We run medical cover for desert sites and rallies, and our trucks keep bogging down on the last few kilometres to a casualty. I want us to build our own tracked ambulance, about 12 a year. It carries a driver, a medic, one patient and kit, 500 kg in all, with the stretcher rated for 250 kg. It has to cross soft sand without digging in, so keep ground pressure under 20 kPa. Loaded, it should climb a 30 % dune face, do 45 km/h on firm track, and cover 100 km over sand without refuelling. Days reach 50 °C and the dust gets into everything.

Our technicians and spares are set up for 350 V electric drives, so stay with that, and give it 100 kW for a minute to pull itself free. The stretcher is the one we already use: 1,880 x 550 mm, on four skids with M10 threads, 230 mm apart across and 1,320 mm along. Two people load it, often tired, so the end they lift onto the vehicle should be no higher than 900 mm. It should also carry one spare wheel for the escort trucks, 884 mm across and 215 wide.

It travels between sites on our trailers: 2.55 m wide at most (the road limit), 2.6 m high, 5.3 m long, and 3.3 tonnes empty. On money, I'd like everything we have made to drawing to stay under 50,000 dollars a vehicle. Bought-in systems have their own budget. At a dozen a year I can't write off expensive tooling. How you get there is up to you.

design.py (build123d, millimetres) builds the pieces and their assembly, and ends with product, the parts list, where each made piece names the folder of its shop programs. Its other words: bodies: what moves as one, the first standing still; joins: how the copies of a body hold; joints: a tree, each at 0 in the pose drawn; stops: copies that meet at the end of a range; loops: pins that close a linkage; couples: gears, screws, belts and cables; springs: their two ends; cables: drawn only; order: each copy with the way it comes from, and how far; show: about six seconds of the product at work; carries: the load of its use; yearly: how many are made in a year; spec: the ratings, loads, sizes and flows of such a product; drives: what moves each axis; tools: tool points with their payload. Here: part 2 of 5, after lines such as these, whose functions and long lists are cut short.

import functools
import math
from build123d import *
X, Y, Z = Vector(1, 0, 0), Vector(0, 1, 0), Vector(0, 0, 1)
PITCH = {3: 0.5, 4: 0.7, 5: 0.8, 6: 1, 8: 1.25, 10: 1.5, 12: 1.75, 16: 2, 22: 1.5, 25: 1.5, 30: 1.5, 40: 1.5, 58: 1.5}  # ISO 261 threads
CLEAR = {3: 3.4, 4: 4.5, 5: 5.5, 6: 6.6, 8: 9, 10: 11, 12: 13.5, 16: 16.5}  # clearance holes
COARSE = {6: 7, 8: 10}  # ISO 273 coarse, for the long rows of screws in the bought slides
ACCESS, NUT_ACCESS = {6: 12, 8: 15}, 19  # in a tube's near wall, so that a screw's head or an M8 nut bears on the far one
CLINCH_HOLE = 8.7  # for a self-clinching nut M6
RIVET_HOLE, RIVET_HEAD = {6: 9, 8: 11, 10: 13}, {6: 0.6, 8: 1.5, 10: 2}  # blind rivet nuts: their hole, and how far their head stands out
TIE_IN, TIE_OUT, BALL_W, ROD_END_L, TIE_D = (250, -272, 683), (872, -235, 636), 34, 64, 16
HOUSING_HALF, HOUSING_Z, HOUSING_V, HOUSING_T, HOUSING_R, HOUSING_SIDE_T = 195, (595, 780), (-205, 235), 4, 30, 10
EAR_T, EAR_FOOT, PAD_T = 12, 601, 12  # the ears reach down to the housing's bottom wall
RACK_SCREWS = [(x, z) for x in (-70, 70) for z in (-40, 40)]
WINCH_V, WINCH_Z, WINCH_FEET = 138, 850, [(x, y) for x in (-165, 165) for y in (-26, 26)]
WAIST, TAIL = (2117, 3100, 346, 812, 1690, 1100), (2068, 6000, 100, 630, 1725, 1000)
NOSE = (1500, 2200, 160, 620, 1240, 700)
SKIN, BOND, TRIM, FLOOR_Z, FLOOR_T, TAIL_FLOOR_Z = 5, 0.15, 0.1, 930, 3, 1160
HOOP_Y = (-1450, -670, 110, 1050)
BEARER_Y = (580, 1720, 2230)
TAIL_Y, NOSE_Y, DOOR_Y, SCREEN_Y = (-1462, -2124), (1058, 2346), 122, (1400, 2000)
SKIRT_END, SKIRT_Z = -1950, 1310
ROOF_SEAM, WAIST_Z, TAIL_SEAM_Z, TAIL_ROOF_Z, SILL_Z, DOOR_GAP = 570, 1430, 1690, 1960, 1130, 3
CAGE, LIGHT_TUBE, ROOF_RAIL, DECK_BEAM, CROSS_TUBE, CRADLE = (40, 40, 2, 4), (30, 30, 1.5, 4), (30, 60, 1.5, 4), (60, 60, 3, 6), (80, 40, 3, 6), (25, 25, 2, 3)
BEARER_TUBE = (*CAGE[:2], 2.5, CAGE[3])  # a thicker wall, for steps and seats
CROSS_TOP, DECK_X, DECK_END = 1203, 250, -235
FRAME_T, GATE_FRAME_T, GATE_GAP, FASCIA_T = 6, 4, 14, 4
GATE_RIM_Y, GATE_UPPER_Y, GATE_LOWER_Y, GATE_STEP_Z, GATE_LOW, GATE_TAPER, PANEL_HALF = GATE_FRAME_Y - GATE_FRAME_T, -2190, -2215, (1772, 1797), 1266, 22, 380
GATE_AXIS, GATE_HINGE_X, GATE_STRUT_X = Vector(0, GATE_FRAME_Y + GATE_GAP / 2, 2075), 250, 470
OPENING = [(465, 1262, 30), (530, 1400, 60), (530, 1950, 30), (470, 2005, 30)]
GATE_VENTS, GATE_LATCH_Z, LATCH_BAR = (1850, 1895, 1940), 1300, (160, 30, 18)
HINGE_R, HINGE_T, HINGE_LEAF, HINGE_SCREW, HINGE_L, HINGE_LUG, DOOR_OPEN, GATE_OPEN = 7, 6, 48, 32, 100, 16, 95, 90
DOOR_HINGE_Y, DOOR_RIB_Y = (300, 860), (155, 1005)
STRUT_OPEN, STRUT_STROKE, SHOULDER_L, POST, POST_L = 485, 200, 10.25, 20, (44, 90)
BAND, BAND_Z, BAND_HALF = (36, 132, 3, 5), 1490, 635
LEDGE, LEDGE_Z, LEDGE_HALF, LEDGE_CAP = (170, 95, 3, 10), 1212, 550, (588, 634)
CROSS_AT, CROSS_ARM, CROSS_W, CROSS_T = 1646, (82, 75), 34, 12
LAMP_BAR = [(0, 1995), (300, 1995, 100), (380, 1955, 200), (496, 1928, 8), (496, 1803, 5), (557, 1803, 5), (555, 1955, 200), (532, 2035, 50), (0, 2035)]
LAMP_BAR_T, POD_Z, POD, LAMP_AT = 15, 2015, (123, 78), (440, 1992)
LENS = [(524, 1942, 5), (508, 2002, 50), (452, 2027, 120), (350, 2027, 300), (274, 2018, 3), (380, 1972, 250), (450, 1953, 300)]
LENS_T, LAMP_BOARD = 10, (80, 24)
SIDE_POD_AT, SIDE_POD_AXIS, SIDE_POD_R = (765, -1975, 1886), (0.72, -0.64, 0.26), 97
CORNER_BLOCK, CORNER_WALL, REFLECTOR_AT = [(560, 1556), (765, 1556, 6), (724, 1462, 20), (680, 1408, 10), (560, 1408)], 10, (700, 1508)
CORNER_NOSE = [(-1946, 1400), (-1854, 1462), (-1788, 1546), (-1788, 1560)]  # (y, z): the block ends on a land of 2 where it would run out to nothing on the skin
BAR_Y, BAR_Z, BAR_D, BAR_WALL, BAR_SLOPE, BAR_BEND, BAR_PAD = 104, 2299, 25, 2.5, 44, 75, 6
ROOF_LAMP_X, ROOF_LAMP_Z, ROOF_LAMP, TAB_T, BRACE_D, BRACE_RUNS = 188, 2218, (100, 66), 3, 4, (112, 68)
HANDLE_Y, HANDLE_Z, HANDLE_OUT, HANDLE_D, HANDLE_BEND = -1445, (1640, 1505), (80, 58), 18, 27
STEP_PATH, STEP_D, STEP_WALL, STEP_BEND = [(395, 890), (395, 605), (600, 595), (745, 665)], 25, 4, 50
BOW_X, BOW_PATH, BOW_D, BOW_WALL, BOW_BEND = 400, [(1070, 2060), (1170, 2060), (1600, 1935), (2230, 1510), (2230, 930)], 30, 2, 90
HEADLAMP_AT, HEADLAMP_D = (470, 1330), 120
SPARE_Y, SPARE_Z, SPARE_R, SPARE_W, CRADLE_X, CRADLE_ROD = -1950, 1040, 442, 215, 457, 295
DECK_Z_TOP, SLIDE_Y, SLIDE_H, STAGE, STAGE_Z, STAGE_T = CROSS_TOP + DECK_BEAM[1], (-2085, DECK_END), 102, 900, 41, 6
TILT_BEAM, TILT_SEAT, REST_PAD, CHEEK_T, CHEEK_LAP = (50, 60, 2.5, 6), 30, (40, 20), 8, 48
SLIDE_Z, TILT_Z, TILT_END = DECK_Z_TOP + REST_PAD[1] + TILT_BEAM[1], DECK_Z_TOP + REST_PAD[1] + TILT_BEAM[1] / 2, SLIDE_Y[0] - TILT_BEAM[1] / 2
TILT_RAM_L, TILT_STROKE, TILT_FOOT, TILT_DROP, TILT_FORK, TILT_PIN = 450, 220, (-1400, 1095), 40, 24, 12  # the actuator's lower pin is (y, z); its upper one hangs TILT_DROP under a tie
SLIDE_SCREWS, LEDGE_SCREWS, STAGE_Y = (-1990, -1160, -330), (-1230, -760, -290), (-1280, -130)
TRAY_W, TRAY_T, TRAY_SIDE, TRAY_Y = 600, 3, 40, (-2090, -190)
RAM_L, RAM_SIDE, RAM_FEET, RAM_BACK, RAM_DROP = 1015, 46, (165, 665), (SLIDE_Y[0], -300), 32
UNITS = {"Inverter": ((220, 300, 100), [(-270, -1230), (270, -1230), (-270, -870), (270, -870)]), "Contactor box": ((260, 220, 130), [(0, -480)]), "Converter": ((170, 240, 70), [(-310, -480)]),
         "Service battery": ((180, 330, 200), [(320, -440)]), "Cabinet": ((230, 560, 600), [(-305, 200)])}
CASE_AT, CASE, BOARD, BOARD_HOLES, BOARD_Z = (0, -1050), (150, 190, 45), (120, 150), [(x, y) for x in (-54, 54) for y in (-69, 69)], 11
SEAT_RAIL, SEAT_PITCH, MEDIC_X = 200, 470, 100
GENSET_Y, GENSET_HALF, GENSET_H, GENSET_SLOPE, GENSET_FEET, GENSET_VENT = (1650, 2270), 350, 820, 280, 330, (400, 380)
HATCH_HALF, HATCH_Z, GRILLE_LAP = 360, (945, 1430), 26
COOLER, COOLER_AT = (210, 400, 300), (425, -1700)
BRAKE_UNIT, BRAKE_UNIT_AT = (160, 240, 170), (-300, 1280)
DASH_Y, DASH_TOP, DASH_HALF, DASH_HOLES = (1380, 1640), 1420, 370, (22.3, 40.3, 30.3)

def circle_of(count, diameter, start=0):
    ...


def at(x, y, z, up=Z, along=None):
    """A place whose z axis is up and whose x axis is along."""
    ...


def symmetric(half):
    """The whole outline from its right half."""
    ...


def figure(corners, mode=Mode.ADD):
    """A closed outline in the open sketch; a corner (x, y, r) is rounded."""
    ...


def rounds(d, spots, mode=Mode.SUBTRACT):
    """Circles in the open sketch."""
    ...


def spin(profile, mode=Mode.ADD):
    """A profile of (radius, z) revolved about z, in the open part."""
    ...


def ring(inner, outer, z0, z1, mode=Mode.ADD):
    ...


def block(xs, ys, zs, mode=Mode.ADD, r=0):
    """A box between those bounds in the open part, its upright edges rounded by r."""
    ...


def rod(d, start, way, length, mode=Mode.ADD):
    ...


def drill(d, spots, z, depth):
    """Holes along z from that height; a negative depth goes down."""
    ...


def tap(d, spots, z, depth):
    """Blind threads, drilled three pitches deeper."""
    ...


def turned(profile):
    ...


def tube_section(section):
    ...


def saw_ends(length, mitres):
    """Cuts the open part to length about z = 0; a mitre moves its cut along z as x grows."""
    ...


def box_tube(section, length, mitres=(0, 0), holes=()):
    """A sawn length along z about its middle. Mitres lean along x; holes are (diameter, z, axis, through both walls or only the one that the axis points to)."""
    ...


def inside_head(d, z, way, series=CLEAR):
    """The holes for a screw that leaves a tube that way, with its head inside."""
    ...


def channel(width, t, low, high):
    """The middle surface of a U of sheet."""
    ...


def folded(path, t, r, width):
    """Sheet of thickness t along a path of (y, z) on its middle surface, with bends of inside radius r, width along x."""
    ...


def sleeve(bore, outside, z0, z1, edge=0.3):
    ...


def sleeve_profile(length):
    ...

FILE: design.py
def make_rack_pad():
    with BuildPart() as plate:
        with BuildSketch():
            RectangleRounded(200, 112, 10)
            rounds(10, RACK_SCREWS)
        extrude(amount=PAD_T / 2, both=True)
    return plate.part


def make_winch_pad():
    with BuildPart() as plate:
        with BuildSketch():
            RectangleRounded(2 * (HOUSING_HALF - HOUSING_SIDE_T - 2), 90, 10)
            rounds(10, WINCH_FEET)
        extrude(amount=PAD_T / 2, both=True)
    return plate.part


TOE_BAR = (HOUSING_V[0] - TIE_IN[1] - BALL_W / 2, 30, 2 * TIE_IN[0] + 44)


def make_toe_bar():
    with BuildPart() as bar:
        Box(TOE_BAR[2], TOE_BAR[1], TOE_BAR[0])
        tap(16, [(-TIE_IN[0], 0), (TIE_IN[0], 0)], TOE_BAR[0] / 2, -22)
    return bar.part


# ================================================================ The cabin's section, and the fairings that run from it to nose and tail
def arcs(section):
    """Centre (x, z), radius, and first and last angle of roof, shoulder and flank."""
    top, roof_r, shoulder_r, half, wide_z, flank_r = section
    roof, flank = Vector(0, top - roof_r), Vector(half - flank_r, wide_z)
    a, b, d = roof_r - shoulder_r, flank_r - shoulder_r, (flank - roof).length
    along, way = (a * a - b * b + d * d) / (2 * d), (flank - roof) / d
    shoulder = roof + way * along + Vector(way.Y, -way.X) * math.sqrt(a * a - along * along)
    first, second = (math.atan2((shoulder - c).Y, (shoulder - c).X) for c in (roof, flank))
    return [(roof, roof_r, math.pi / 2, first), (shoulder, shoulder_r, first, second), (flank, flank_r, second, -math.pi / 2)]


def on_skin(angle, depth=0, y=0, section=WAIST):
    """The point that lies so deep under the skin where its normal rises at that angle."""
    centre, r = next((c, r) for c, r, _, last in arcs(section) if angle >= last - 1e-9)
    return Vector(centre.X + (r - depth) * math.cos(angle), y, centre.Y + (r - depth) * math.sin(angle))


def normal(angle):
    return Vector(math.cos(angle), 0, math.sin(angle))


def flank_angle(z, depth=0, section=WAIST):
    return math.asin((z - section[4]) / (section[5] - depth))


def stations(section, low):
    _, (_, _, first, second), _ = arcs(section)
    last = flank_angle(low, 0, section)
    return [math.pi / 2, first, (first + second) / 2, second, (second + last) / 2, last]


def closed_outline(half):
    other = [Vector(-p.X, p.Y, p.Z) for p in half]
    bows = [half[5:2:-1], half[3:0:-1], (half[1], half[0], other[1]), other[1:4], other[3:6]]
    return Wire([*(Edge.make_three_point_arc(*bow) for bow in bows), Edge.make_line(other[5], half[5])])


def section_face(section, depth, low):
    """The section so deep under the skin and cut off at that height, drawn as (x, z)."""
    half = [on_skin(a, depth, 0, section) for a in stations(section, low)[:5] + [flank_angle(low, depth, section)]]
    return Face(closed_outline([Vector(p.X, p.Z) for p in half]))


def blended(end, ys, y):
    share = ((y - ys[0]) / (ys[1] - ys[0])) ** 2
    return [a + (b - a) * share for a, b in zip(WAIST, end)]


@functools.cache
def fairing(end, ys, low, depth):
    """The solid that lies so deep under the skin of nose or tail; it runs a little past both ends."""
    wires = []
    for y in (ys[0] + (ys[1] - ys[0]) * (0.135 * k - 0.04) for k in range(9)):
        here, ahead, half = blended(end, ys, y), blended(end, ys, y + 1), []
        for a, b in zip(stations(here, low), stations(ahead, low)):
            slope = (on_skin(b, 0, 0, ahead) - on_skin(a, 0, 0, here)).dot(normal(a))
            half.append(on_skin(a, depth * math.hypot(1, slope), y, here))
        wires.append(closed_outline(half))
    return Solid.make_loft(wires)


def nose(depth):
    return fairing(NOSE, NOSE_Y, FLOOR_Z - 50, depth)


def tail(depth):
    return fairing(TAIL, TAIL_Y, TAIL_FLOOR_Z - 50, depth)


@functools.cache
def cabin(depth):
    return Solid.extrude(Plane.XZ.offset(-NOSE_Y[0] - 100) * section_face(WAIST, depth, FLOOR_Z - 50), Y * -2800)


@functools.cache
def gate(depth):
    """The tailgate's body: a bevelled cap whose upper face is set in."""
    rim = section_face(TAIL, depth / math.cos(math.radians(GATE_TAPER)), GATE_LOW + depth / math.cos(math.radians(GATE_TAPER)))
    rim = rim.fillet_2d(40 - depth / math.cos(math.radians(GATE_TAPER)), rim.vertices().group_by(Axis.Y)[0])
    slide = depth * math.tan(math.pi / 8)
    with BuildPart() as body:
        extrude(Plane.XZ.offset(-GATE_RIM_Y) * (rim if rim.normal_at().Z > 0 else -rim), 80, taper=GATE_TAPER)
        with BuildSketch(Plane.YZ):
            figure([(GATE_RIM_Y + 5, 1200), (GATE_RIM_Y + 5, 2100), (GATE_UPPER_Y + depth, 2100), (GATE_UPPER_Y + depth, GATE_STEP_Z[1] - slide, 16 + depth), (GATE_LOWER_Y + depth, GATE_STEP_Z[0] - slide, 22 - depth), (GATE_LOWER_Y + depth, 1200)])
        extrude(amount=700, both=True, mode=Mode.INTERSECT)
        sides = [f for f in body.faces() if f.bounding_box().max.Y > GATE_RIM_Y - 1]
        fronts = [f for f in body.faces() if f not in sides]
        fillet([e for f in fronts for e in f.edges() if any(e in side.edges() for side in sides)], 15 - depth)
    return body.part


def flare(depth):
    """The skirts lie on the tail's skin."""
    return tail(depth - SKIN - BOND)


FAR = 2500
# Each skin panel: its body, the box that it is trimmed to, and the way that it leaves its tool
PANELS = {
    "Roof": (cabin, (-ROOF_SEAM, ROOF_SEAM), (TAIL_Y[0], NOSE_Y[0]), (TAIL_ROOF_Z, FAR), "+Z"),
    "Upper quarter": (cabin, (ROOF_SEAM, FAR), (TAIL_Y[0], DOOR_Y), (WAIST_Z, FAR), "+X"),
    "Lower quarter": (cabin, (0, FAR), (TAIL_Y[0], DOOR_Y), (FLOOR_Z, WAIST_Z), "+X"),
    "Sill": (cabin, (0, FAR), (DOOR_Y, NOSE_Y[0]), (FLOOR_Z, SILL_Z), "+X"),
    "Door window": (cabin, (ROOF_SEAM + 2 * DOOR_GAP, FAR), (DOOR_Y + DOOR_GAP, NOSE_Y[0] - DOOR_GAP), (WAIST_Z, FAR), "+X"),
    "Door skin": (cabin, (0, FAR), (DOOR_Y + DOOR_GAP, NOSE_Y[0] - DOOR_GAP), (SILL_Z + DOOR_GAP, WAIST_Z), "+X"),
    "Tail roof": (tail, (-FAR, FAR), TAIL_Y[::-1], (TAIL_ROOF_Z, FAR), "+Z"),
    "Upper tail": (tail, (0, FAR), TAIL_Y[::-1], (TAIL_SEAM_Z, TAIL_ROOF_Z), "+X"),
    "Lower tail": (tail, (0, FAR), TAIL_Y[::-1], (TAIL_FLOOR_Z, TAIL_SEAM_Z), "+X"),
    "Skirt": (flare, (0, FAR), (SKIRT_END, TAIL_Y[0]), (TAIL_FLOOR_Z, SKIRT_Z), "+X"),
    "Brow": (nose, (-ROOF_SEAM, ROOF_SEAM), (NOSE_Y[0], SCREEN_Y[0]), (WAIST_Z, FAR), "+Z"),
    "Windscreen": (nose, (-ROOF_SEAM, ROOF_SEAM), SCREEN_Y, (WAIST_Z, FAR), "+Z"),
    "Bonnet": (nose, (-ROOF_SEAM, ROOF_SEAM), (SCREEN_Y[1], NOSE_Y[1]), (1300, FAR), "+Z"),
    "Side glass": (nose, (ROOF_SEAM, FAR), NOSE_Y, (WAIST_Z, FAR), "+X"),
    "Nose side": (nose, (0, FAR), NOSE_Y, (FLOOR_Z, WAIST_Z), "+X"),
    "Gate panel": (gate, (-PANEL_HALF, PANEL_HALF), (-FAR, GATE_RIM_Y), (0, FAR), "-Y"),
    "Gate corner": (gate, (PANEL_HALF, FAR), (-FAR, GATE_RIM_Y), (0, FAR), "-Y"),
}


def panel(name, holes=()):
    """Holes are (diameter, a point on the skin, their axis)."""
    body, *box, _ = PANELS[name]
    with BuildPart() as part:
        add(body(0))
        block(*((low + TRIM, high - TRIM) for low, high in box), Mode.INTERSECT)
        add(body(SKIN), mode=Mode.SUBTRACT)
        for d, point, axis in holes:
            rod(d, point - axis * 25, axis, 50, Mode.SUBTRACT)
    return part.part


def left(piece):
    with BuildPart() as part:
        add(mirror(piece, Plane.YZ, mode=Mode.PRIVATE))
    return part.part


SHOULDER = arcs(WAIST)[1]
SEAM_ANGLE = math.acos((ROOF_SEAM + DOOR_GAP - SHOULDER[0].X) / SHOULDER[1])
LEAF_TURN = math.atan2(HINGE_SCREW, SHOULDER[1] + HINGE_R)  # each leaf lies on the skin at its screws
DOOR_AXIS = on_skin(SEAM_ANGLE, SHOULDER[1] - math.hypot(HINGE_SCREW, SHOULDER[1] + HINGE_R))
RAIL_ANGLE, DOOR_TOP_ANGLE, BAR_ANGLE = SEAM_ANGLE + LEAF_TURN, SEAM_ANGLE - LEAF_TURN, math.radians(90 - BAR_SLOPE)
DOOR_LOW_ANGLE, SILL_ANGLE = flank_angle(SILL_Z + 34), flank_angle(SILL_Z - 2)
LEAD_ANGLE, LEAD_Y = BAR_ANGLE - 0.2, BAR_Y - 30  # where the roof lamps' leads pass the skin
HINGE_SCREW_Y = [y + side * 30 for y in DOOR_HINGE_Y for side in (-1, 1)]
HANDLE_ANGLES = [flank_angle(z) for z in HANDLE_Z]
POD_AXIS = Vector(SIDE_POD_AXIS).normalized()
BAND_SCREWS, LEDGE_BOLTS = [(x, BAND_Z) for x in (-330, -110, 110, 330)], [(x, LEDGE_Z) for x in (-400, -140, 140, 400)]


def flipped(v):
    return Vector(-v.X, v.Y, v.Z)


def make_roof():
    return panel("Roof", [(CLEAR[6], turn(on_skin(RAIL_ANGLE, 0, y)), turn(normal(RAIL_ANGLE))) for y in HINGE_SCREW_Y for turn in (Vector, flipped)])


def make_right_upper_quarter():
    return panel("Upper quarter", [*((CLEAR[8], on_skin(a, 0, HANDLE_Y), normal(a)) for a in HANDLE_ANGLES), (CLEAR[8], on_skin(BAR_ANGLE, 0, BAR_Y), normal(BAR_ANGLE)), (8, on_skin(LEAD_ANGLE, 0, LEAD_Y), normal(LEAD_ANGLE))])


def make_left_upper_quarter():
    return left(make_right_upper_quarter())


def make_lower_quarter():
    return panel("Lower quarter")


def make_sill():
    return panel("Sill")


def make_right_door_window():
    return panel("Door window", [(CLEAR[6], on_skin(DOOR_TOP_ANGLE, 0, y), normal(DOOR_TOP_ANGLE)) for y in HINGE_SCREW_Y])


def make_left_door_window():
    return left(make_right_door_window())


def make_door_skin():
    return panel("Door skin")


def make_tail_roof():
    return panel("Tail roof")


def make_right_upper_tail():
    return panel("Upper tail", [(12, Vector(SIDE_POD_AT) - POD_AXIS * 72, POD_AXIS)])


def make_left_upper_tail():
    return left(make_right_upper_tail())


def make_right_lower_tail():
    return panel("Lower tail")


def make_left_lower_tail():
    return left(make_right_lower_tail())


def make_right_skirt():
    return panel("Skirt")


def make_left_skirt():
    return left(make_right_skirt())


def make_brow():
    return panel("Brow")


def make_windscreen():
    return panel("Windscreen")


def make_bonnet():
    with BuildPart() as bonnet:
        add(panel("Bonnet"))
        block((-FAR, FAR), (0, FAR), (0, WAIST_Z + TRIM), Mode.SUBTRACT)
    return bonnet.part


def make_right_side_glass():
    return panel("Side glass")


def make_left_side_glass():
    return left(make_right_side_glass())


def make_right_nose_side():
    return panel("Nose side")


def make_left_nose_side():
    return left(make_right_nose_side())


def make_gate_panel():
    return panel("Gate panel", [*((CLEAR[10], Vector(x, GATE_LOWER_Y, z), Y) for x, z in BAND_SCREWS), (10, Vector(0, GATE_UPPER_Y, POD_Z), Y)])


VENT_D, VENT_AXIS, VENTS = 14, X.rotate(Axis.Z, -GATE_TAPER), [on_skin(flank_angle(z, 0, TAIL), 8, GATE_RIM_Y - 18, TAIL) for z in GATE_VENTS]


def make_vent_plug():
    return turned([(0, -4.5), (VENT_D / 2 - 0.05, -4.5), (VENT_D / 2 - 0.05, 0.5), (0, 0.5)])


def make_right_gate_corner():
    return panel("Gate corner", [(8, Vector(LAMP_AT[0] + 46, GATE_UPPER_Y, LAMP_AT[1]), Y), *((VENT_D, spot, VENT_AXIS) for spot in VENTS)])


def make_left_gate_corner():
    return left(make_right_gate_corner())


# ================================================================ Cage
UNDER = SKIN + BOND
HOOP_DEPTH = UNDER + CAGE[0] / 2
HOOP_END = flank_angle(FLOOR_Z - CAGE[0] / 2, HOOP_DEPTH)
BEARER_HALF, BEARER_MITRE = on_skin(HOOP_END, HOOP_DEPTH).X, 90 + math.degrees(HOOP_END)
RIB_ENDS = (DOOR_LOW_ANGLE - 0.014, DOOR_TOP_ANGLE + 0.046)


def rib_bends(first, last, depth):
    """Centre, radius and angles of a tube's bends as it rises under the skin; it may pass over the roof to the other side."""
    (roof, roof_r, _, a), (shoulder, shoulder_r, _, b), (flank, flank_r, _, _) = arcs(WAIST)
    whole = [(flank, flank_r, -2, b), (shoulder, shoulder_r, b, a), (roof, roof_r, a, math.pi - a), (flipped(shoulder), shoulder_r, math.pi - a, math.pi - b), (flipped(flank), flank_r, math.pi - b, 5)]
    return [(Vector(c.X, 0, c.Y), r - depth, max(a0, first), min(a1, last)) for c, r, a0, a1 in whole if a1 > first and a0 < last]


def rib(section, first, last, holes=()):
    with BuildPart() as tube:
        for centre, r, a0, a1 in rib_bends(first, last, UNDER + section[0] / 2):
            revolve(Plane(centre + normal(a0) * r, normal(a0), normal(a0 + math.pi / 2)) * tube_section(section), Axis(centre, -Y), math.degrees(a1 - a0))
        for d, angle, y, depth in holes:
            for turn in (Vector, flipped):
                rod(d, turn(on_skin(angle, depth, y)), turn(-normal(angle)), 60, Mode.SUBTRACT)
    return tube.part


def make_hoop():
    return rib(CAGE, HOOP_END, math.pi - HOOP_END)


def make_handle_hoop():
    return rib(CAGE, HOOP_END, math.pi - HOOP_END, [(d, a, HANDLE_Y - HOOP_Y[0], depth) for a in HANDLE_ANGLES for d, depth in ((CLEAR[8], 0), (ACCESS[8], HOOP_DEPTH))])


def make_bar_hoop():
    return rib(CAGE, HOOP_END, math.pi - HOOP_END, [(d, BAR_ANGLE, BAR_Y - HOOP_Y[2], depth) for d, depth in ((CLEAR[8], 0), (NUT_ACCESS, HOOP_DEPTH))])


def make_door_rib():
    return rib(LIGHT_TUBE, *RIB_ENDS)


BEARER_HOLES = (-GENSET_FEET, MEDIC_X - SEAT_RAIL, -SEAT_RAIL, SEAT_RAIL, MEDIC_X + SEAT_RAIL, GENSET_FEET)


def make_bearer():
    """x is up; the ends are mitred to take the hoops."""
    return box_tube(BEARER_TUBE, 2 * BEARER_HALF, (BEARER_MITRE, -BEARER_MITRE), [(RIVET_HOLE[8], x, X, False) for x in BEARER_HOLES])


CROSS_ENDS = [on_skin(flank_angle(z, UNDER + CAGE[0]), UNDER + CAGE[0]).X for z in (CROSS_TOP - CROSS_TUBE[0], CROSS_TOP)]

CROSS_MITRE = -math.degrees(math.atan2(CROSS_ENDS[1] - CROSS_ENDS[0], CROSS_TUBE[0]))


def make_cross_tube():
    return box_tube(CROSS_TUBE, sum(CROSS_ENDS), (CROSS_MITRE, -CROSS_MITRE))


def make_spare_beam():
    return box_tube(CAGE, 2 * CRADLE_X + 50, holes=[(CLEAR[10], x, -X, False) for x in (-CRADLE_X, CRADLE_X)])


DECK_MIDDLE = (TAIL_Y[1] + DECK_END) / 2


def make_deck_beam():
    return box_tube(DECK_BEAM, DECK_END - TAIL_Y[1], holes=[hole for y in SLIDE_SCREWS[1:] for hole in inside_head(8, y - DECK_MIDDLE, -Y, COARSE)])


BAY, DOOR_BAY, DOOR_MIDDLE = HOOP_Y[1] - HOOP_Y[0] - CAGE[0], HOOP_Y[3] - HOOP_Y[2] - CAGE[0], sum(DOOR_RIB_Y) / 2


def make_longeron():
    return box_tube(LIGHT_TUBE, BAY)


HINGE_HOLES = [hole for y in HINGE_SCREW_Y for hole in inside_head(6, y - DOOR_MIDDLE, X)]


def make_door_head():
    return box_tube(ROOF_RAIL, DOOR_BAY, holes=HINGE_HOLES)


def make_door_sill():
    return box_tube(LIGHT_TUBE, DOOR_BAY)


def make_door_rail():
    """Top, middle and bottom rail alike: drilled for the hinges and the latch."""
    return box_tube(LIGHT_TUBE, DOOR_RIB_Y[1] - DOOR_RIB_Y[0] - LIGHT_TUBE[0], holes=[*HINGE_HOLES, *((RIVET_HOLE[6], z, -X, False) for z in (-68, 68))])


TAIL_TUBE = (Vector(BOW_X, HOOP_Y[0] - CAGE[0] / 2, 2064), Vector(BOW_X, TAIL_Y[1], 2027))
TAIL_TUBE_SLOPE = math.degrees(math.atan2(TAIL_TUBE[0].Z - TAIL_TUBE[1].Z, TAIL_TUBE[0].Y - TAIL_TUBE[1].Y))


def make_tail_tube():
    return box_tube(LIGHT_TUBE, (TAIL_TUBE[0] - TAIL_TUBE[1]).length, (-TAIL_TUBE_SLOPE, -TAIL_TUBE_SLOPE))


def bent(points, d, wall, radius):
    """A round tube, or a rod if it has no wall, bent through those corners."""
    with BuildPart() as tube:
        with BuildLine() as path:
            FilletPolyline(*points, radius=radius)
        with BuildSketch(Plane(points[0], z_dir=Vector(points[1]) - Vector(points[0]))):
            Circle(d / 2)
            if wall:
                Circle(d / 2 - wall, mode=Mode.SUBTRACT)
        sweep(path=path.wire())
    return tube.part


BOW = [(0, y, z) for y, z in BOW_PATH]
STEP = [(x, -SEAT_PITCH / 2, z) for x, z in STEP_PATH] + [(x, SEAT_PITCH / 2, z) for x, z in reversed(STEP_PATH)]


def make_nose_bow():
    return bent(BOW, BOW_D, BOW_WALL, BOW_BEND)


def make_side_step():
    return bent(STEP, STEP_D, STEP_WALL, STEP_BEND)


GATE_HINGE_SCREWS = [(side * GATE_HINGE_X + dx, GATE_AXIS.Z - HINGE_SCREW) for side in (-1, 1) for dx in (-30, 30)]


def make_tail_frame():
    with BuildPart() as frame:
        with BuildSketch():
            add(section_face(TAIL, 0, TAIL_FLOOR_Z))
            with Locations(*[(x, GATE_AXIS.Z - 5) for x in (-GATE_HINGE_X, GATE_HINGE_X)]):
                RectangleRounded(60, 2 * HINGE_LUG + 12, 6)  # ears that stop the hinges
            figure(symmetric(OPENING), Mode.SUBTRACT)
            rounds(CLEAR[6], GATE_HINGE_SCREWS + LEDGE_BOLTS)
        extrude(amount=FRAME_T / 2, both=True)
    return frame.part


def make_gate_frame():
    with BuildPart() as frame:
        with BuildSketch():
            add(Plane.XZ.to_local_coords(gate(0).faces().sort_by(Axis.Y)[-1].moved(Pos(0, -GATE_RIM_Y, 0))))
            figure(symmetric([(430, 1330, 40), (465, 1420, 60), (465, 1990, 40)]), Mode.SUBTRACT)
            rounds(CLEAR[6], GATE_HINGE_SCREWS)
        extrude(amount=GATE_FRAME_T / 2, both=True)
    return frame.part


def make_gate_seal():
    """A closed ring; its lowest run lies on the ledge and reaches under the gate's edge."""
    ledge = LEDGE_Z + LEDGE[1] / 2
    with BuildPart() as seal:
        with BuildSketch():
            figure(symmetric([(494, ledge), (558, 1395, 80), (558, 1962, 50), (482, 2024, 50)]))
            figure(symmetric([(481, GATE_LOW), (544, 1398, 66), (544, 1956, 36), (477, 2010, 36)]), Mode.SUBTRACT)
        extrude(amount=GATE_GAP / 2, both=True)
        block((-494, 494), (ledge, GATE_LOW), (0, GATE_GAP / 2 + GATE_FRAME_T))
    return seal.part


def make_door_seal():
    """A closed ring in the gap between the door's frame and the cage."""
    depth = UNDER + LIGHT_TUBE[0] / 2
    opening = (SILL_ANGLE + LIGHT_TUBE[1] / 2 / (WAIST[5] - depth), RAIL_ANGLE - ROOF_RAIL[1] / 2 / (SHOULDER[1] - depth))
    with BuildPart() as seal:
        for angles, size, mode in ((opening, (20, DOOR_BAY), Mode.ADD), (RIB_ENDS, (24, DOOR_RIB_Y[1] - DOOR_RIB_Y[0] + LIGHT_TUBE[1]), Mode.SUBTRACT)):
            for centre, r, a0, a1 in rib_bends(*angles, depth):
                revolve(Face.make_rect(*size, Plane(centre + normal(a0) * r, normal(a0), normal(a0 + math.pi / 2))), Axis(centre, -Y), math.degrees(a1 - a0), mode=mode)
    return seal.part


def strut_post(length):
    with BuildPart() as post:
        block((-POST / 2, POST / 2), (-POST / 2, POST / 2), (-length, 0))
        tap(6, [(0, 0)], 0, -14)
    return post.part


def make_short_post():
    return strut_post(POST_L[0])


def make_long_post():
    return strut_post(POST_L[1])


def make_latch_bar():
    with BuildPart() as bar:
        Box(*LATCH_BAR)
        drill(6, [(-68, 0), (68, 0)], -LATCH_BAR[2] / 2, LATCH_BAR[2])
    return bar.part


def hinge_leaf(lug=None):
    """The pin runs along z; the leaf lies along x with its seat at y = -HINGE_R. A moving leaf has a stop lug at that angle, which lands on the fixed leaf's seat."""
    plate, middle = (-HINGE_R, HINGE_T - HINGE_R), (-21.9, 21.9)
    with BuildPart() as leaf:
        block((HINGE_R + 0.5, HINGE_LEAF), plate, (-HINGE_L / 2, HINGE_L / 2))
        for span in [(-HINGE_L / 2, -22), (22, HINGE_L / 2)] if lug is None else [middle]:
            ring(0, HINGE_R, *span)
            block((0, HINGE_R + 1), plate, span)
        if lug is None:
            block((0, HINGE_LUG + 3), plate, (-22, 22), Mode.SUBTRACT)
            ring(0, 3.5, -HINGE_L / 2, HINGE_L / 2)
        else:
            with Locations(Rot(0, 0, lug) * Pos(HINGE_LUG / 2, 0, 0)):
                Box(HINGE_LUG, 2 * HINGE_R, 2 * middle[1])
            ring(0, 3.55, *middle, Mode.SUBTRACT)
        for z in (-30, 30):
            rod(6, (HINGE_SCREW, -HINGE_R, z), Y, HINGE_T, Mode.SUBTRACT)
    return leaf.part


def make_roof_leaf():
    return hinge_leaf()


def make_door_leaf():
    return hinge_leaf(181.3 + 2 * math.degrees(LEAF_TURN) - DOOR_OPEN)  # the roof falls away 1.3 degrees under the lug


def make_frame_leaf():
    return hinge_leaf()


def make_gate_leaf():
    return hinge_leaf(GATE_OPEN - 180)


def gas_tube():
    """z from its eye toward the rod; the piston meets the tube's end when the strut is open."""
    with BuildPart() as tube:
        spin([(0, 6), (4.5, 6), (4.5, 17), (9, 20), (9, 262), (4.05, 262), (4.05, 252), (7.5, 252), (7.5, 242 - STRUT_STROKE), (0, 242 - STRUT_STROKE)])
        rod(16, Y * -5, Y, 10)
        rod(8.1, Y * -5, Y, 10, Mode.SUBTRACT)
    return tube.part


def gas_rod():
    with BuildPart() as part:
        spin([(0, 242 - STRUT_OPEN), (7.45, 242 - STRUT_OPEN), (7.45, 252 - STRUT_OPEN), (4, 252 - STRUT_OPEN), (4, -6), (0, -6)])
        rod(16, Y * -5, Y, 10)
        rod(8.1, Y * -5, Y, 10, Mode.SUBTRACT)
    return part.part


def make_strut_screw():
    with BuildPart() as screw:
        spin([(0, -11), (2.4, -11), (3, -10.4), (3, 0), (3.99, 0), (3.99, SHOULDER_L), (6.5, SHOULDER_L), (6.5, SHOULDER_L + 5.5), (0, SHOULDER_L + 5.5)])
        with BuildSketch(Plane.XY.offset(SHOULDER_L + 5.5)):
            RegularPolygon(2, 6, major_radius=False)
        extrude(amount=-3.3, mode=Mode.SUBTRACT)
    return screw.part


def make_latch_case():
    with BuildPart() as case:
        block((-80, 80), (-14, 14), (0, 8), r=4)
        block((-60, 60), (-14, 14), (0, 6.6), Mode.SUBTRACT)
        block((-58, 58), (-14, 14), (8, 30), r=4)
        spin([(0, 6), (4.05, 6), (4.05, 14), (6.05, 14), (6.05, 18.1), (0, 18.1)], Mode.SUBTRACT)
        drill(CLEAR[6], [(-68, 0), (68, 0)], 0, 8)
    return case.part


def make_latch_pawl():
    with BuildPart() as pawl:
        block((-9, 9), (-54, 9), (2.3, 6.5), r=8)
        spin([(0, 6), (4, 6), (4, 14.05), (6, 14.05), (6, 18), (0, 18)])
    return pawl.part


# ================================================================ Floors and walls
FLOOR_TOP = FLOOR_Z + FLOOR_T
SEAT_BOLTS = [(x + side * SEAT_RAIL, y + end) for x, y in ((0, BEARER_Y[0]), (MEDIC_X, HOOP_Y[2])) for side in (-1, 1) for end in (0, SEAT_PITCH)]
GENSET_BOLTS = [(side * GENSET_FEET, y) for side in (-1, 1) for y in BEARER_Y[1:]]
EARTH_BOLT, ON_NUTS = (MEDIC_X - SEAT_RAIL, HOOP_Y[1]), FLOOR_TOP + RIVET_HEAD[8]
DASH_BOLTS = [(x, DASH_Y[1] - 22) for x in (-300, 0, 300)]
FLOOR_SPLIT = HOOP_Y[3] + 12
DRIVE_HOLES, PACK_HOLE, WINCH_HOLE, RACK_HOLE, BRAKE_HOLE, GROMMET_D = (440, (-1310, -900)), (-100, -280), (0, -1300), (0, 1168), (-355, 1120), 50  # cable ways
FLOOR_HOLES = [*((side * DRIVE_HOLES[0], y) for y in DRIVE_HOLES[1] for side in (-1, 1)), PACK_HOLE, WINCH_HOLE]


def feet(size, x=0, y=0):
    return [(x + sx * (size[0] / 2 - 12), y + sy * (size[1] / 2 - 10)) for sx in (-1, 1) for sy in (-1, 1)]


UNIT_BOLTS = [foot for size, spots in [*UNITS.values(), ((CASE[0], CASE[1] + 40), [CASE_AT])] for spot in spots for foot in feet(size, *spot)]
BRAKE_UNIT_BOLTS = feet(BRAKE_UNIT, *BRAKE_UNIT_AT)


def skin_edge(end, ys, z, y):
    """The plan of the skin's inner face at that height, a glue line inside it."""
    section = blended(end, ys, y)
    return on_skin(flank_angle(z, SKIN + 2.5, section), SKIN + 2.5, y, section).X, y


def make_floor():
    half = skin_edge(WAIST, NOSE_Y, FLOOR_Z, 0)[0]
    with BuildPart() as floor:
        with BuildSketch():
            figure(symmetric([(half, HOOP_Y[0] - 20), (half, FLOOR_SPLIT)]))
            with Locations(*[(side * half, y) for y in HOOP_Y for side in (-1, 1)]):
                RectangleRounded(2 * (half - 436), CAGE[0] + 12, 4, mode=Mode.SUBTRACT)
            rounds(RIVET_HOLE[8] + 1, [*SEAT_BOLTS, EARTH_BOLT])
            rounds(CLINCH_HOLE, UNIT_BOLTS)
            rounds(GROMMET_D, FLOOR_HOLES)
        extrude(amount=FLOOR_T / 2, both=True)
    return floor.part


def make_nose_floor():
    with BuildPart() as floor:
        with BuildSketch():
            figure(symmetric([(430, FLOOR_SPLIT), (430, HOOP_Y[3] + 26), *(skin_edge(NOSE, NOSE_Y, FLOOR_Z, y) for y in (HOOP_Y[3] + 26, *range(1200, 2300, 120), NOSE_Y[1]))]))
            with Locations(*[(side * BOW_X, NOSE_Y[1]) for side in (-1, 1)]):
                SlotOverall(2 * (NOSE_Y[1] - BEARER_Y[2]) + 44, 44, rotation=90, mode=Mode.SUBTRACT)
            with Locations((0, sum(BEARER_Y[1:]) / 2)):
                RectangleRounded(*GENSET_VENT, 20, mode=Mode.SUBTRACT)
            rounds(RIVET_HOLE[8] + 1, GENSET_BOLTS)
            rounds(CLINCH_HOLE, DASH_BOLTS + BRAKE_UNIT_BOLTS)
            rounds(GROMMET_D, [RACK_HOLE, BRAKE_HOLE])
        extrude(amount=FLOOR_T / 2, both=True)
    return floor.part


def make_clinch_nut():
    return turned([(3, -0.9), (CLINCH_HOLE / 2, -0.9), (CLINCH_HOLE / 2, 0), (5.5, 0), (5.5, 4), (3, 4)])


def grommet(hole, bore, t):
    r, lip = hole / 2, min(2, hole / 10)
    return turned([(bore / 2, -2), (r + 0.75 * lip, -2), (r + lip, 0), (r, 0), (r, t), (r + 2.5 * lip, t), (r + 2 * lip, t + 1.5 * lip), (bore / 2, t + 1.5 * lip)])


def make_tail_floor():
    with BuildPart() as floor:
        with BuildSketch():
            figure(symmetric([skin_edge(TAIL, TAIL_Y, TAIL_FLOOR_Z - 4, y) for y in (*range(TAIL_Y[1], -1520, 60), HOOP_Y[0] - 20)]))
            rounds(CLEAR[10], [(-CRADLE_X, SPARE_Y), (CRADLE_X, SPARE_Y)])
            rounds(CLINCH_HOLE, feet(COOLER, *COOLER_AT))
            with Locations(COOLER_AT):
                RectangleRounded(COOLER[0] - 60, COOLER[1] - 120, 20, mode=Mode.SUBTRACT)  # the condenser's air
        extrude(amount=FLOOR_T / 2, both=True)
    return floor.part


def make_bulkhead():
    """The cabin's air leaves by its curved slots, and takes the inverters' heat along."""
    centre, r = arcs(WAIST)[2][:2]
    with BuildSketch() as slots:
        for depth in (26, 56, 86):
            first, last = (math.degrees(flank_angle(z, depth)) for z in (FLOOR_Z + 30, TAIL_FLOOR_Z - 30))
            SlotArc(CenterArc(centre, r - depth, first, last - first, mode=Mode.PRIVATE), 10)
        mirror(about=Plane.YZ)
    with BuildPart() as wall:
        with BuildSketch():
            add(section_face(WAIST, UNDER, FLOOR_Z))
            figure(symmetric([(FAR, TAIL_FLOOR_Z), (FAR, FAR)]), Mode.SUBTRACT)
            add(slots.sketch, mode=Mode.SUBTRACT)
        extrude(amount=FLOOR_T / 2, both=True)
    return wall.part


GRILLE_SCREWS = [(side * (HATCH_HALF + GRILLE_LAP / 2), z) for side in (-1, 1) for z in (980, 1190, 1400)]


def make_grille():
    with BuildPart() as plate:
        with BuildSketch():
            figure(symmetric([(HATCH_HALF + GRILLE_LAP, HATCH_Z[0] - 12, 12), (HATCH_HALF + GRILLE_LAP, HATCH_Z[1] + 12, 12)]))
            with Locations(*[(side * 153, z) for side in (-1, 1) for z in range(990, 1400, 18)]):
                SlotOverall(294, 10, mode=Mode.SUBTRACT)  # too narrow for a finger
            rounds(CLEAR[6], GRILLE_SCREWS)
        extrude(amount=FASCIA_T / 2, both=True)
    return plate.part


def make_fascia():
    with BuildPart() as plate:
        with BuildSketch():
            add(section_face(NOSE, 0, FLOOR_Z))
            figure(symmetric([(HATCH_HALF, z, 6) for z in HATCH_Z]), Mode.SUBTRACT)
            rounds(CLINCH_HOLE, GRILLE_SCREWS)
            rounds(HEADLAMP_D + 0.5, [(-HEADLAMP_AT[0], HEADLAMP_AT[1]), HEADLAMP_AT])
        extrude(amount=FASCIA_T / 2, both=True)
    return plate.part


def make_headlamp():
    return turned([(0, -62), (30, -60), (56, -30), (HEADLAMP_D / 2, -10), (HEADLAMP_D / 2, 0), (72, 0), (72, 6), (66, 12), (40, 20), (0, 23)])


# ================================================================ Trim and lamps
def make_band():
    return box_tube(BAND, 2 * BAND_HALF, holes=[(RIVET_HOLE[6], x, X, False) for x, _ in BAND_SCREWS])


def make_band_strap():
    """Behind the panel, it spreads the screws' grip over the plastic."""
    with BuildPart() as strap:
        with BuildSketch():
            RectangleRounded(2 * BAND_SCREWS[-1][0] + 50, 60, 10)
            rounds(CLEAR[6], [(x, 0) for x, _ in BAND_SCREWS])
        extrude(amount=STAGE_T)
    return strap.part


def make_band_cap():
    with BuildPart() as cap:
        with BuildSketch():
            RectangleRounded(BAND[0], BAND[1], BAND[3])
        extrude(amount=FLOOR_T)
    return cap.part


def make_ledge():
    return box_tube(LEDGE, 2 * LEDGE_HALF, holes=[(RIVET_HOLE[6], x, X, False) for x, _ in LEDGE_BOLTS])


def make_ledge_cap():
    """z outward from the ledge's end, x up."""
    width, height, wall, corner = LEDGE

    def wedge(inset, start):
        with BuildPart() as part:
            block((inset - height / 2, height / 2 - inset), (inset - width / 2, width / 2 - inset), (start, 120), r=corner - inset)
            split(bisect_by=Plane((0, 0, sum(LEDGE_CAP) / 2 - LEDGE_HALF - inset * 0.7), z_dir=((LEDGE_CAP[0] - LEDGE_CAP[1]) / height, 0, -1)))
        return part.part

    outside, spigot, hollow = wedge(0, 0), wedge(wall + 0.2, -15), wedge(2 * wall + 0.2, -15)
    with BuildPart() as cap:
        add([outside, spigot])
        add(hollow, mode=Mode.SUBTRACT)
    return cap.part


def make_red_cross():
    with BuildPart() as cross:
        with BuildSketch():
            RectangleRounded(2 * CROSS_ARM[0], CROSS_W, 2)
            RectangleRounded(CROSS_W, 2 * CROSS_ARM[1], 2)
        extrude(amount=CROSS_T)
    return cross.part


def make_lamp_bar():
    with BuildPart() as bar:
        with BuildSketch():
            figure(symmetric(LAMP_BAR[1:-1]))
            with Locations((0, POD_Z)):
                Ellipse(*POD)
            with Locations((-LAMP_AT[0] - 4, LAMP_AT[1]), (LAMP_AT[0] + 4, LAMP_AT[1])):
                RectangleRounded(LAMP_BOARD[0] + 18, LAMP_BOARD[1] + 5, 4, mode=Mode.SUBTRACT)
            rounds(16, [(0, POD_Z)])
        extrude(amount=LAMP_BAR_T)
    return bar.part


def tail_lens(side):
    with BuildPart() as lens:
        with BuildSketch():
            figure([(side * (x - LAMP_AT[0]), z - LAMP_AT[1], r) for x, z, r in LENS])
        extrude(amount=LENS_T)
    return lens.part


def make_right_tail_lens():
    return tail_lens(1)


def make_left_tail_lens():
    return tail_lens(-1)


def make_lamp_board():
    with BuildPart() as board:
        block((-LAMP_BOARD[0] / 2, LAMP_BOARD[0] / 2), (-LAMP_BOARD[1] / 2, LAMP_BOARD[1] / 2), (0, 1.6))
    return board.part


def oval_loft(half, rows, mode=Mode.ADD, ruled=True):
    """Ellipses, each inset from the half sizes by so much at its height."""
    add(Solid.make_loft([Pos(0, 0, z) * Wire.make_ellipse(half[0] - inset, half[1] - inset) for inset, z in rows], ruled), mode=mode)


def make_antenna_pod():
    with BuildPart() as pod:
        oval_loft(POD, [(0, 0), (0, 30), (3, 38), (10, 44)])
        oval_loft(POD, [(29, 40), (25, 44.1)], Mode.SUBTRACT)
        oval_loft(POD, [(4, 0), (4, 28), (11, 36)], Mode.SUBTRACT)
    return pod.part


def make_antenna():
    return turned([(0, 0), (45, 0), (45, 14), (36, 24), (0, 26)])


def make_right_side_pod():
    """z out of its face; the stalk is shaped to the skin."""
    r = SIDE_POD_R
    with BuildPart() as pod:
        spin([(30, -130), (30, -48), (62, -40), (r - 8, -24), (r, -12), (r, -5), (r - 6, 2), (r - 16, 4), (r - 28, 0), (r - 38, 0), (r - 46, 8), (34, 14), (23, 14), (23, 10), (33, 10), (r - 48, 4), (r - 40, -4), (r - 27, -4), (r - 16, 0),
              (r - 8, -2), (r - 4, -7), (r - 4, -11), (r - 11, -21), (60, -36), (22, -45), (22, -130)])
        add(SIDE_POD_PLACE.inverse() * tail(0), mode=Mode.SUBTRACT)
    return pod.part


def make_left_side_pod():
    return left(make_right_side_pod())


SIDE_POD_PLACE = at(*SIDE_POD_AT, POD_AXIS, Z)


def make_side_lamp():
    return turned([(0, -6), (22.8, -6), (22.8, 14), (26, 14), (25, 18), (16, 24), (0, 27)])


def make_right_corner_block():
    def prism(inset, y):
        outline = offset(sketch.sketch, -inset, mode=Mode.PRIVATE) if inset else sketch.sketch
        return extrude(Plane.XZ.offset(-y) * outline, -335, mode=Mode.PRIVATE)

    with BuildSketch() as sketch:
        figure(CORNER_BLOCK)
    with BuildPart() as cover:
        add(prism(0, TAIL_Y[1] + 1))
        add(prism(CORNER_WALL, TAIL_Y[1] + 1 + CORNER_WALL), mode=Mode.SUBTRACT)
        with BuildSketch(Plane.YZ):
            figure([(TAIL_Y[1], CORNER_NOSE[0][1]), *CORNER_NOSE, (TAIL_Y[1], CORNER_NOSE[-1][1])])
        extrude(amount=FAR, mode=Mode.INTERSECT)
        add(tail(0), mode=Mode.SUBTRACT)
    return cover.part


def make_left_corner_block():
    return left(make_right_corner_block())


def make_reflector():
    with BuildPart() as reflector:
        block((-19, 19), (-35, 35), (0, 12), r=14)
        fillet(reflector.edges().group_by(Axis.Z)[-1], 6)
    return reflector.part


BAR_FOOT = on_skin(BAR_ANGLE, -BAR_PAD - BAR_D / 2)
BAR_WAY, LEAD_SIDE = normal(BAR_ANGLE + math.pi / 2), -6.5  # in the bar, the lead passes behind the bolt
BAR_HALF = [BAR_FOOT - BAR_WAY * 45, BAR_FOOT + BAR_WAY * (BAR_Z - BAR_FOOT.Z) / BAR_WAY.Z]
BAR = [tuple(p) for p in (*BAR_HALF, *map(flipped, reversed(BAR_HALF)))]


def make_light_bar():
    with BuildPart() as bar:
        add(bent(BAR, BAR_D, BAR_WALL, BAR_BEND))
        for turn in (Vector, flipped):
            rod(CLEAR[8], turn(BAR_FOOT - normal(BAR_ANGLE) * 20), turn(normal(BAR_ANGLE)), 40, Mode.SUBTRACT)
        drill(6, [(-ROOF_LAMP_X, 0), (ROOF_LAMP_X, 0)], BAR_Z, -BAR_D)  # for the lamps' leads
    return bar.part


def make_bar_plug():
    with BuildPart() as plug:
        spin([(0, -13), (BAR_D / 2 - BAR_WALL - 1, -13), (BAR_D / 2 - BAR_WALL, -11), (BAR_D / 2 - BAR_WALL, 0), (BAR_D / 2, 0), (BAR_D / 2 - 1, 4), (0, 4)])
        drill(4, [(LEAD_SIDE, 0)], -13, 17)
    return plug.part


def make_lead_grommet():
    return turned([(2, -2), (3.5, -2), (4, 0), (4, SKIN), (7, SKIN), (6, SKIN + 2), (2, SKIN + 2)])


def make_bar_saddle():
    """z out of the skin, x along the tube."""
    with BuildPart() as saddle:
        block((-40, 40), (-16, 16), (-4, BAR_PAD + 8), r=8)
        rod(2 * SHOULDER[1], (0, -20, -SHOULDER[1]), Y, 40, Mode.SUBTRACT)
        rod(BAR_D, (-45, 0, BAR_PAD + BAR_D / 2), X, 90, Mode.SUBTRACT)
        drill(CLEAR[8], [(0, 0)], -5, 20)
    return saddle.part


LAMP_PIVOT, BRACE_Z = 14, ROOF_LAMP_Z - 14


def make_lamp_tab():
    """About the bar's axis."""
    low = BRACE_Z - 8 - BAR_Z
    with BuildPart() as tab:
        with BuildSketch():
            figure([(-16, 0), (-9, low, 4), (LAMP_PIVOT + 11, low, 10), (LAMP_PIVOT + 11, low + 40, 20), (16, -20, 20), (16, 0)])
            rounds(BAR_D, [(0, 0)])
            rounds(CLEAR[6], [(LAMP_PIVOT, ROOF_LAMP_Z - BAR_Z)])
        extrude(amount=TAB_T / 2, both=True)
    return tab.part


BRACE_RISE = BAR_Z - BAR_D / 2 - BRACE_Z


def brace_cuts(run):
    """Length, and the mitres to tab and bar."""
    slope = math.degrees(math.atan2(BRACE_RISE, run))
    return math.hypot(run, BRACE_RISE), (slope, slope - 90)


def brace(run):
    """Along z about its middle, x upward."""
    length, mitres = brace_cuts(run)
    with BuildPart() as part:
        rod(BRACE_D, Z * (-length / 2 - 5), Z, length + 10)
        saw_ends(length, mitres)
    return part.part


def make_inner_brace():
    return brace(BRACE_RUNS[0])


def make_outer_brace():
    return brace(BRACE_RUNS[1])


def make_roof_lamp_shell():
    """z forward from its screws: half an egg, open in front."""
    def egg(inset):
        a, b, c = ROOF_LAMP[0] - inset, ROOF_LAMP[1] - inset, 105 - inset
        shares = [(math.cos(t), math.sin(t)) for t in map(math.radians, (-15, 0, 15, 30, 45, 60, 72, 82, 87))]
        return Solid.make_loft([Pos(0, 0, -c * depth) * Wire.make_ellipse(a * size, b * size) for size, depth in shares])

    with BuildPart() as shell:
        add(egg(0))
        rod(20, X * -(ROOF_LAMP[0] + 8), X, 2 * ROOF_LAMP[0] + 16)
        add(egg(3), mode=Mode.SUBTRACT)
        block((-120, 120), (-80, 80), (24, 40), Mode.SUBTRACT)
        for side in (-1, 1):
            rod(7, X * side * 90, X * side, 20, Mode.SUBTRACT)  # for heat-set inserts
        rod(6, (0, -50, -LAMP_PIVOT), -Y, 20, Mode.SUBTRACT)  # the lead comes down from the bar
    return shell.part


def make_roof_lamp():
    with BuildPart() as lamp:
        oval_loft(ROOF_LAMP, [(45, -45), (10, 10), (7, 24)])
        oval_loft(ROOF_LAMP, [(2.6, 24), (2.6, 29), (20, 38)])
    return lamp.part


HANDLE = [tuple(on_skin(a, -out)) for a, out in zip((*HANDLE_ANGLES[:1] * 2, *HANDLE_ANGLES[1:] * 2), (0, *HANDLE_OUT, 0))]


def make_side_handle():
    with BuildPart() as handle:
        add(bent(HANDLE, HANDLE_D, 0, HANDLE_BEND))
        for a in HANDLE_ANGLES:
            rod(8, on_skin(a), normal(a), 18, Mode.SUBTRACT)
            rod(8 - PITCH[8], on_skin(a), normal(a), 18 + 3 * PITCH[8], Mode.SUBTRACT)
    return handle.part


# ================================================================ Spare wheel and winch
def make_spare_tyre():
    half, r = SPARE_W / 2, SPARE_R
    outside = [(230, 78), (300, half), (r - 55, half), (r - 14, half - 14), (r - 3, half - 30), (r, half - 60)]
    inside = [(r - 22, half - 45), (r - 60, half - 14), (305, half - 12), (230, 64)]
    with BuildSketch(Plane.YZ.offset(r - 8)) as groove:
        zigzag = [(7 * (-1) ** k, 17.5 * k) for k in range(-5, 6)]
        figure([(y - 3, z) for y, z in zigzag] + [(y + 3, z) for y, z in reversed(zigzag)])
    cut = extrude(groove.sketch, 10)
    with BuildPart() as tyre:
        spin([*inside[::-1], *((p, -z) for p, z in inside), *((p, -z) for p, z in outside), *outside[::-1]])
        with PolarLocations(0, 96):
            add(cut, mode=Mode.SUBTRACT)
    return tyre.part


def make_spare_rim():
    with BuildPart() as rim:
        spin([(54, -60), (100, -60), (150, -35), (200, -45), (224, -78), (244, -100), (246, -94), (230, -78), (230, -60), (210, -40), (210, 40), (230, 60), (230, 78), (246, 94), (244, 100), (224, 78), (204, 42), (204, -36), (150, -27), (100, -52), (54, -52)])
        drill(16, circle_of(6, 139.7), -60, 8)  # 6 x 139.7 hub pattern
    return rim.part


def make_wheel_clamp():
    with BuildPart() as plate:
        with BuildSketch():
            Circle(60)
            rounds(12, [(0, 0)])
        extrude(amount=PAD_T)
    return plate.part


CRADLE_TOP = SPARE_Z - SPARE_W / 2


def make_cradle_bar():
    return box_tube(CRADLE, 2 * CRADLE_X + CRADLE[0], holes=[(CLEAR[12], 0, X, True), *((CLEAR[10], x, X, True) for x in (-CRADLE_X, CRADLE_X))])


def make_cradle_rod():
    return turned([(0, -CRADLE_ROD), (4.4, -CRADLE_ROD), (5, 0.6 - CRADLE_ROD), (5, 0), (0, 0)])


def make_cradle_post():
    return box_tube(CRADLE, TAIL_FLOOR_Z - CRADLE_TOP)


def make_winch_frame():
    """About the drum's axis, which runs along z; x is up."""
    foot = HOUSING_Z[1] - WINCH_Z
    with BuildPart() as frame:
        for side in (-1, 1):
            ring(0, 46, side * 180, side * 244)
            block((foot, 30), (-40, 40), (side * 142, side * 153))
            block((foot, 30), (-40, 40), (side * 177, side * 188))
            block((foot, foot + 8), (-40, 40), (side * 142, side * 188))
        for z, y in WINCH_FEET:
            rod(CLEAR[10], (foot, y, z), X, 8, Mode.SUBTRACT)
        block((foot, foot + 6), (-40, 40), (-142, 142))
        ring(0, 12.05, -150, 150, Mode.SUBTRACT)
    return frame.part


def make_winch_rope():
    return sleeve(68, 90, -135, 135, 3)


def make_winch_drum():
    return turned([(0, -149), (12, -149), (12, -141.8), (48, -141.8), (48, -136), (34, -136), (34, 136), (48, 136), (48, 141.8), (12, 141.8), (12, 149), (0, 149)])


# ================================================================ Stretcher gear
TILT_MIDDLE, TIE_TOP = (TILT_END + DECK_END) / 2, SLIDE_Z + STAGE_Z - RAM_DROP - RAM_SIDE / 2
TILT_HEAD_Z = TIE_TOP - CROSS_TUBE[1] - TILT_DROP
TILT_HEAD = (TILT_FOOT[0] + math.sqrt(TILT_RAM_L**2 - (TILT_HEAD_Z - TILT_FOOT[1]) ** 2), TILT_HEAD_Z)


def make_tilt_beam():
    return box_tube(TILT_BEAM, DECK_END - TILT_END, holes=[(TILT_SEAT, SLIDE_Y[0] - TILT_MIDDLE, X, True), *(hole for y in SLIDE_SCREWS for hole in inside_head(8, y - TILT_MIDDLE, -Y, COARSE))])

def make_tilt_tie():
    """It lies flat between the beams."""
    return box_tube(CROSS_TUBE, 2 * DECK_X - TILT_BEAM[0], holes=inside_head(8, 0, -Y))


def make_tilt_cheek():
    """About the pivot; its foot laps the deck beam's side."""
    low, half = DECK_Z_TOP - CHEEK_LAP - TILT_Z, TILT_BEAM[1] / 2
    with BuildPart() as plate:
        with BuildSketch():
            figure(symmetric([(half, low, 8), (half, half, 25)]))
            rounds(CLEAR[16], [(0, 0)])
        extrude(amount=CHEEK_T / 2, both=True)
    return plate.part


def make_tilt_sleeve():
    return turned(sleeve_profile(DECK_BEAM[0]))


def make_foot_lug():
    """About the actuator's lower pin, x forward; it wraps the cross tube's front and underside."""
    front, under = HOOP_Y[0] + CROSS_TUBE[1] / 2 - TILT_FOOT[0], CROSS_TOP - CROSS_TUBE[0] - TILT_FOOT[1]
    back, top = front - CROSS_TUBE[1] + CROSS_TUBE[3], under + CROSS_TUBE[0] - CROSS_TUBE[3]
    with BuildPart() as plate:
        with BuildSketch():
            figure([(back, under), (-20, -22, 15), (24, -22, 20), (24, 20, 20), (front + 15, top, 4), (front, top), (front, under, CROSS_TUBE[3])])
            rounds(TILT_PIN, [(0, 0)])
        extrude(amount=CHEEK_T / 2, both=True)
    return plate.part


def make_head_lug():
    """About the actuator's upper pin."""
    with BuildPart() as plate:
        with BuildSketch():
            figure(symmetric([(22, -22, 18), (CROSS_TUBE[0] / 2 - CROSS_TUBE[3], TILT_DROP)]))
            rounds(TILT_PIN, [(0, 0)])
        extrude(amount=CHEEK_T / 2, both=True)
    return plate.part


def make_tilt_ram_body():
    """z from its lower pin, which lies along x, toward the rod."""
    with BuildPart() as body:
        block((0.25 - TILT_FORK / 2, TILT_FORK / 2 - 0.25), (-15, 15), (-15, 80))
        block((-115, 32), (-32, 32), (80, 140), r=20)  # gearbox
        rod(60, (-80, 0, 140), Z, 130)  # motor
        ring(0, 25, 140, TILT_RAM_L - 55)
        ring(0, 15.05, 90, TILT_RAM_L, Mode.SUBTRACT)
        rod(TILT_PIN + 0.2, X * -20, X, 40, Mode.SUBTRACT)
    return body.part


def make_tilt_ram_rod():
    with BuildPart() as part:
        ring(0, 15, 90, TILT_RAM_L - 50)
        block((0.25 - TILT_FORK / 2, TILT_FORK / 2 - 0.25), (-15, 15), (TILT_RAM_L - 50, TILT_RAM_L + 15))
        rod(TILT_PIN + 0.2, (-20, 0, TILT_RAM_L), X, 40, Mode.SUBTRACT)
    return part.part


def make_tilt_pin():
    length = TILT_FORK + 2 * CHEEK_T
    with BuildPart() as screw:
        spin([(0, -16), (4.1, -16), (5, -15.1), (5, 0), (5.99, 0), (5.99, length), (9, length), (9, length + 8), (0, length + 8)])
        with BuildSketch(Plane.XY.offset(length + 8)):
            RegularPolygon(3, 6, major_radius=False)
        extrude(amount=-4.9, mode=Mode.SUBTRACT)
    return screw.part


def make_rest_pad():
    d, height = REST_PAD
    return turned([(4, 0), (d / 2, 0), (d / 2, height - 1), (d / 2 - 1, height), (0, height), (0, 11), (4, 11)])


def button_screw(d, length):
    with BuildPart() as screw:
        spin([(0, -length), (d / 2 - 0.6, -length), (d / 2, 0.6 - length), (d / 2, 0), (0.875 * d, 0), (0.875 * d, 0.08 * d), (0.7 * d, 0.33 * d), (0.35 * d, 0.55 * d), (0, 0.55 * d)])
        with BuildSketch(Plane.XY.offset(0.55 * d)):
            RegularPolygon(0.3 * d, 6, major_radius=False)
        extrude(amount=-0.35 * d, mode=Mode.SUBTRACT)
    return screw.part


def slide_member(half, hollow, taps):
    """A member of a telescopic slide along y, about its middle; z up from the tilt beam."""
    with BuildPart() as member:
        with BuildSketch(Plane.XZ):
            figure(half)
            if hollow:
                figure(symmetric(hollow), Mode.SUBTRACT)
        extrude(amount=(SLIDE_Y[1] - SLIDE_Y[0]) / 2, both=True)
        for d, x, ys, z, depth in taps:
            drill(d, [(x, y - sum(SLIDE_Y) / 2) for y in ys], z, depth)
    return member.part


def make_outer_slide():
    return slide_member(symmetric([(26, 0), (26, 30)]), [(21, 10), (21, 25), (6.1, 25), (6.1, 31)], [(8, 0, SLIDE_SCREWS, 0, 10)])


def make_middle_slide():
    return slide_member(symmetric([(20.9, 10.1), (20.9, 24.9), (6, 24.9), (6, 33), (50, 33), (50, STAGE_Z), (6, STAGE_Z), (6, 72.1), (20.9, 72.1), (20.9, 86.9)]), None, [(6, side * 40, LEDGE_SCREWS, 33, 8) for side in (-1, 1)])


def make_inner_slide():
    return slide_member(symmetric([(26, 67), (26, SLIDE_H)]), [(6.1, 66), (6.1, 72), (21, 72), (21, 87)], [(8, 0, SLIDE_SCREWS, 87, 15)])


RAM_END = (RAM_BACK[0] + RAM_L + 15 + STAGE, RAM_BACK[1] - RAM_L - 15)
BRACKET_HOLES, BRACKET_T = [(x, y) for x in (-28, 28) for y in (30, 115)], 6
BRACKET_Y = (RAM_END[0] + BRACKET_T, RAM_END[1])  # both feet point rearward
BRACKET_BOLTS = [[(x, face - y) for x, y in BRACKET_HOLES] for face in BRACKET_Y]
BRACKET_FOLD = ([(130, -3), (3, -3), (3, -RAM_DROP - 18)], BRACKET_T, 14, 100)
STAGE_BOLTS = [(side * (DECK_X - 40), y) for side in (-1, 1) for y in LEDGE_SCREWS]


def make_stage_plate():
    with BuildPart() as plate:
        with BuildSketch():
            figure(symmetric([(DECK_X - 28, STAGE_Y[0], 10), (DECK_X - 28, STAGE_Y[1], 40)]))
            with Locations(*[(side * 115, y) for side in (-1, 1) for y in (-1000, -520)]):
                RectangleRounded(120, 380, 30, mode=Mode.SUBTRACT)
            rounds(COARSE[6], STAGE_BOLTS)
            rounds(CLEAR[6], BRACKET_BOLTS[0])
            rounds(CLEAR[8], [(0, RAM_BACK[1] - y) for y in RAM_FEET])
        extrude(amount=STAGE_T)
    return plate.part


def make_ram_bracket():
    """It hangs from z = 0, with its face on y = 0."""
    with BuildPart() as bracket:
        add(folded(*BRACKET_FOLD))
        drill(6, BRACKET_HOLES, 0, -BRACKET_T)
        rod(CLEAR[12], (0, 0, -RAM_DROP), Y, BRACKET_T, Mode.SUBTRACT)
    return bracket.part


def make_ram_body():
    """z from its back toward the rod; it is screwed on through its -x face."""
    with BuildPart() as body:
        block((-RAM_SIDE / 2, RAM_SIDE / 2), (-RAM_SIDE / 2, RAM_SIDE / 2), (0, RAM_L), r=5)
        block((-RAM_SIDE / 2, RAM_SIDE / 2), (-75, 0), (0, 150), r=5)  # motor
        ring(0, 11.05, 20, RAM_L, Mode.SUBTRACT)
        for z in RAM_FEET:
            rod(8, (-RAM_SIDE / 2, 0, z), X, 11, Mode.SUBTRACT)
    return body.part


def make_ram_rod():
    with BuildPart() as part:
        ring(0, 11, -RAM_L + 10, 0)
        drill(12, [(0, 0)], 0, -26)
    return part.part


TRAY_FOLD = (channel(TRAY_W, TRAY_T, 0, TRAY_SIDE), TRAY_T, 4, TRAY_Y[1] - TRAY_Y[0])
STRETCHER_BOLTS = [(x, y) for y in (-1800, -480) for x in (-115, 115)]
SKID_X, SKID_L, TRAY_STOP = (60, 230), 50, (300, 20)
STOP_SCREWS = [(x, STRETCHER_BOLTS[0][1] - (SKID_L + TRAY_STOP[1]) / 2) for x in (-70, 70)]
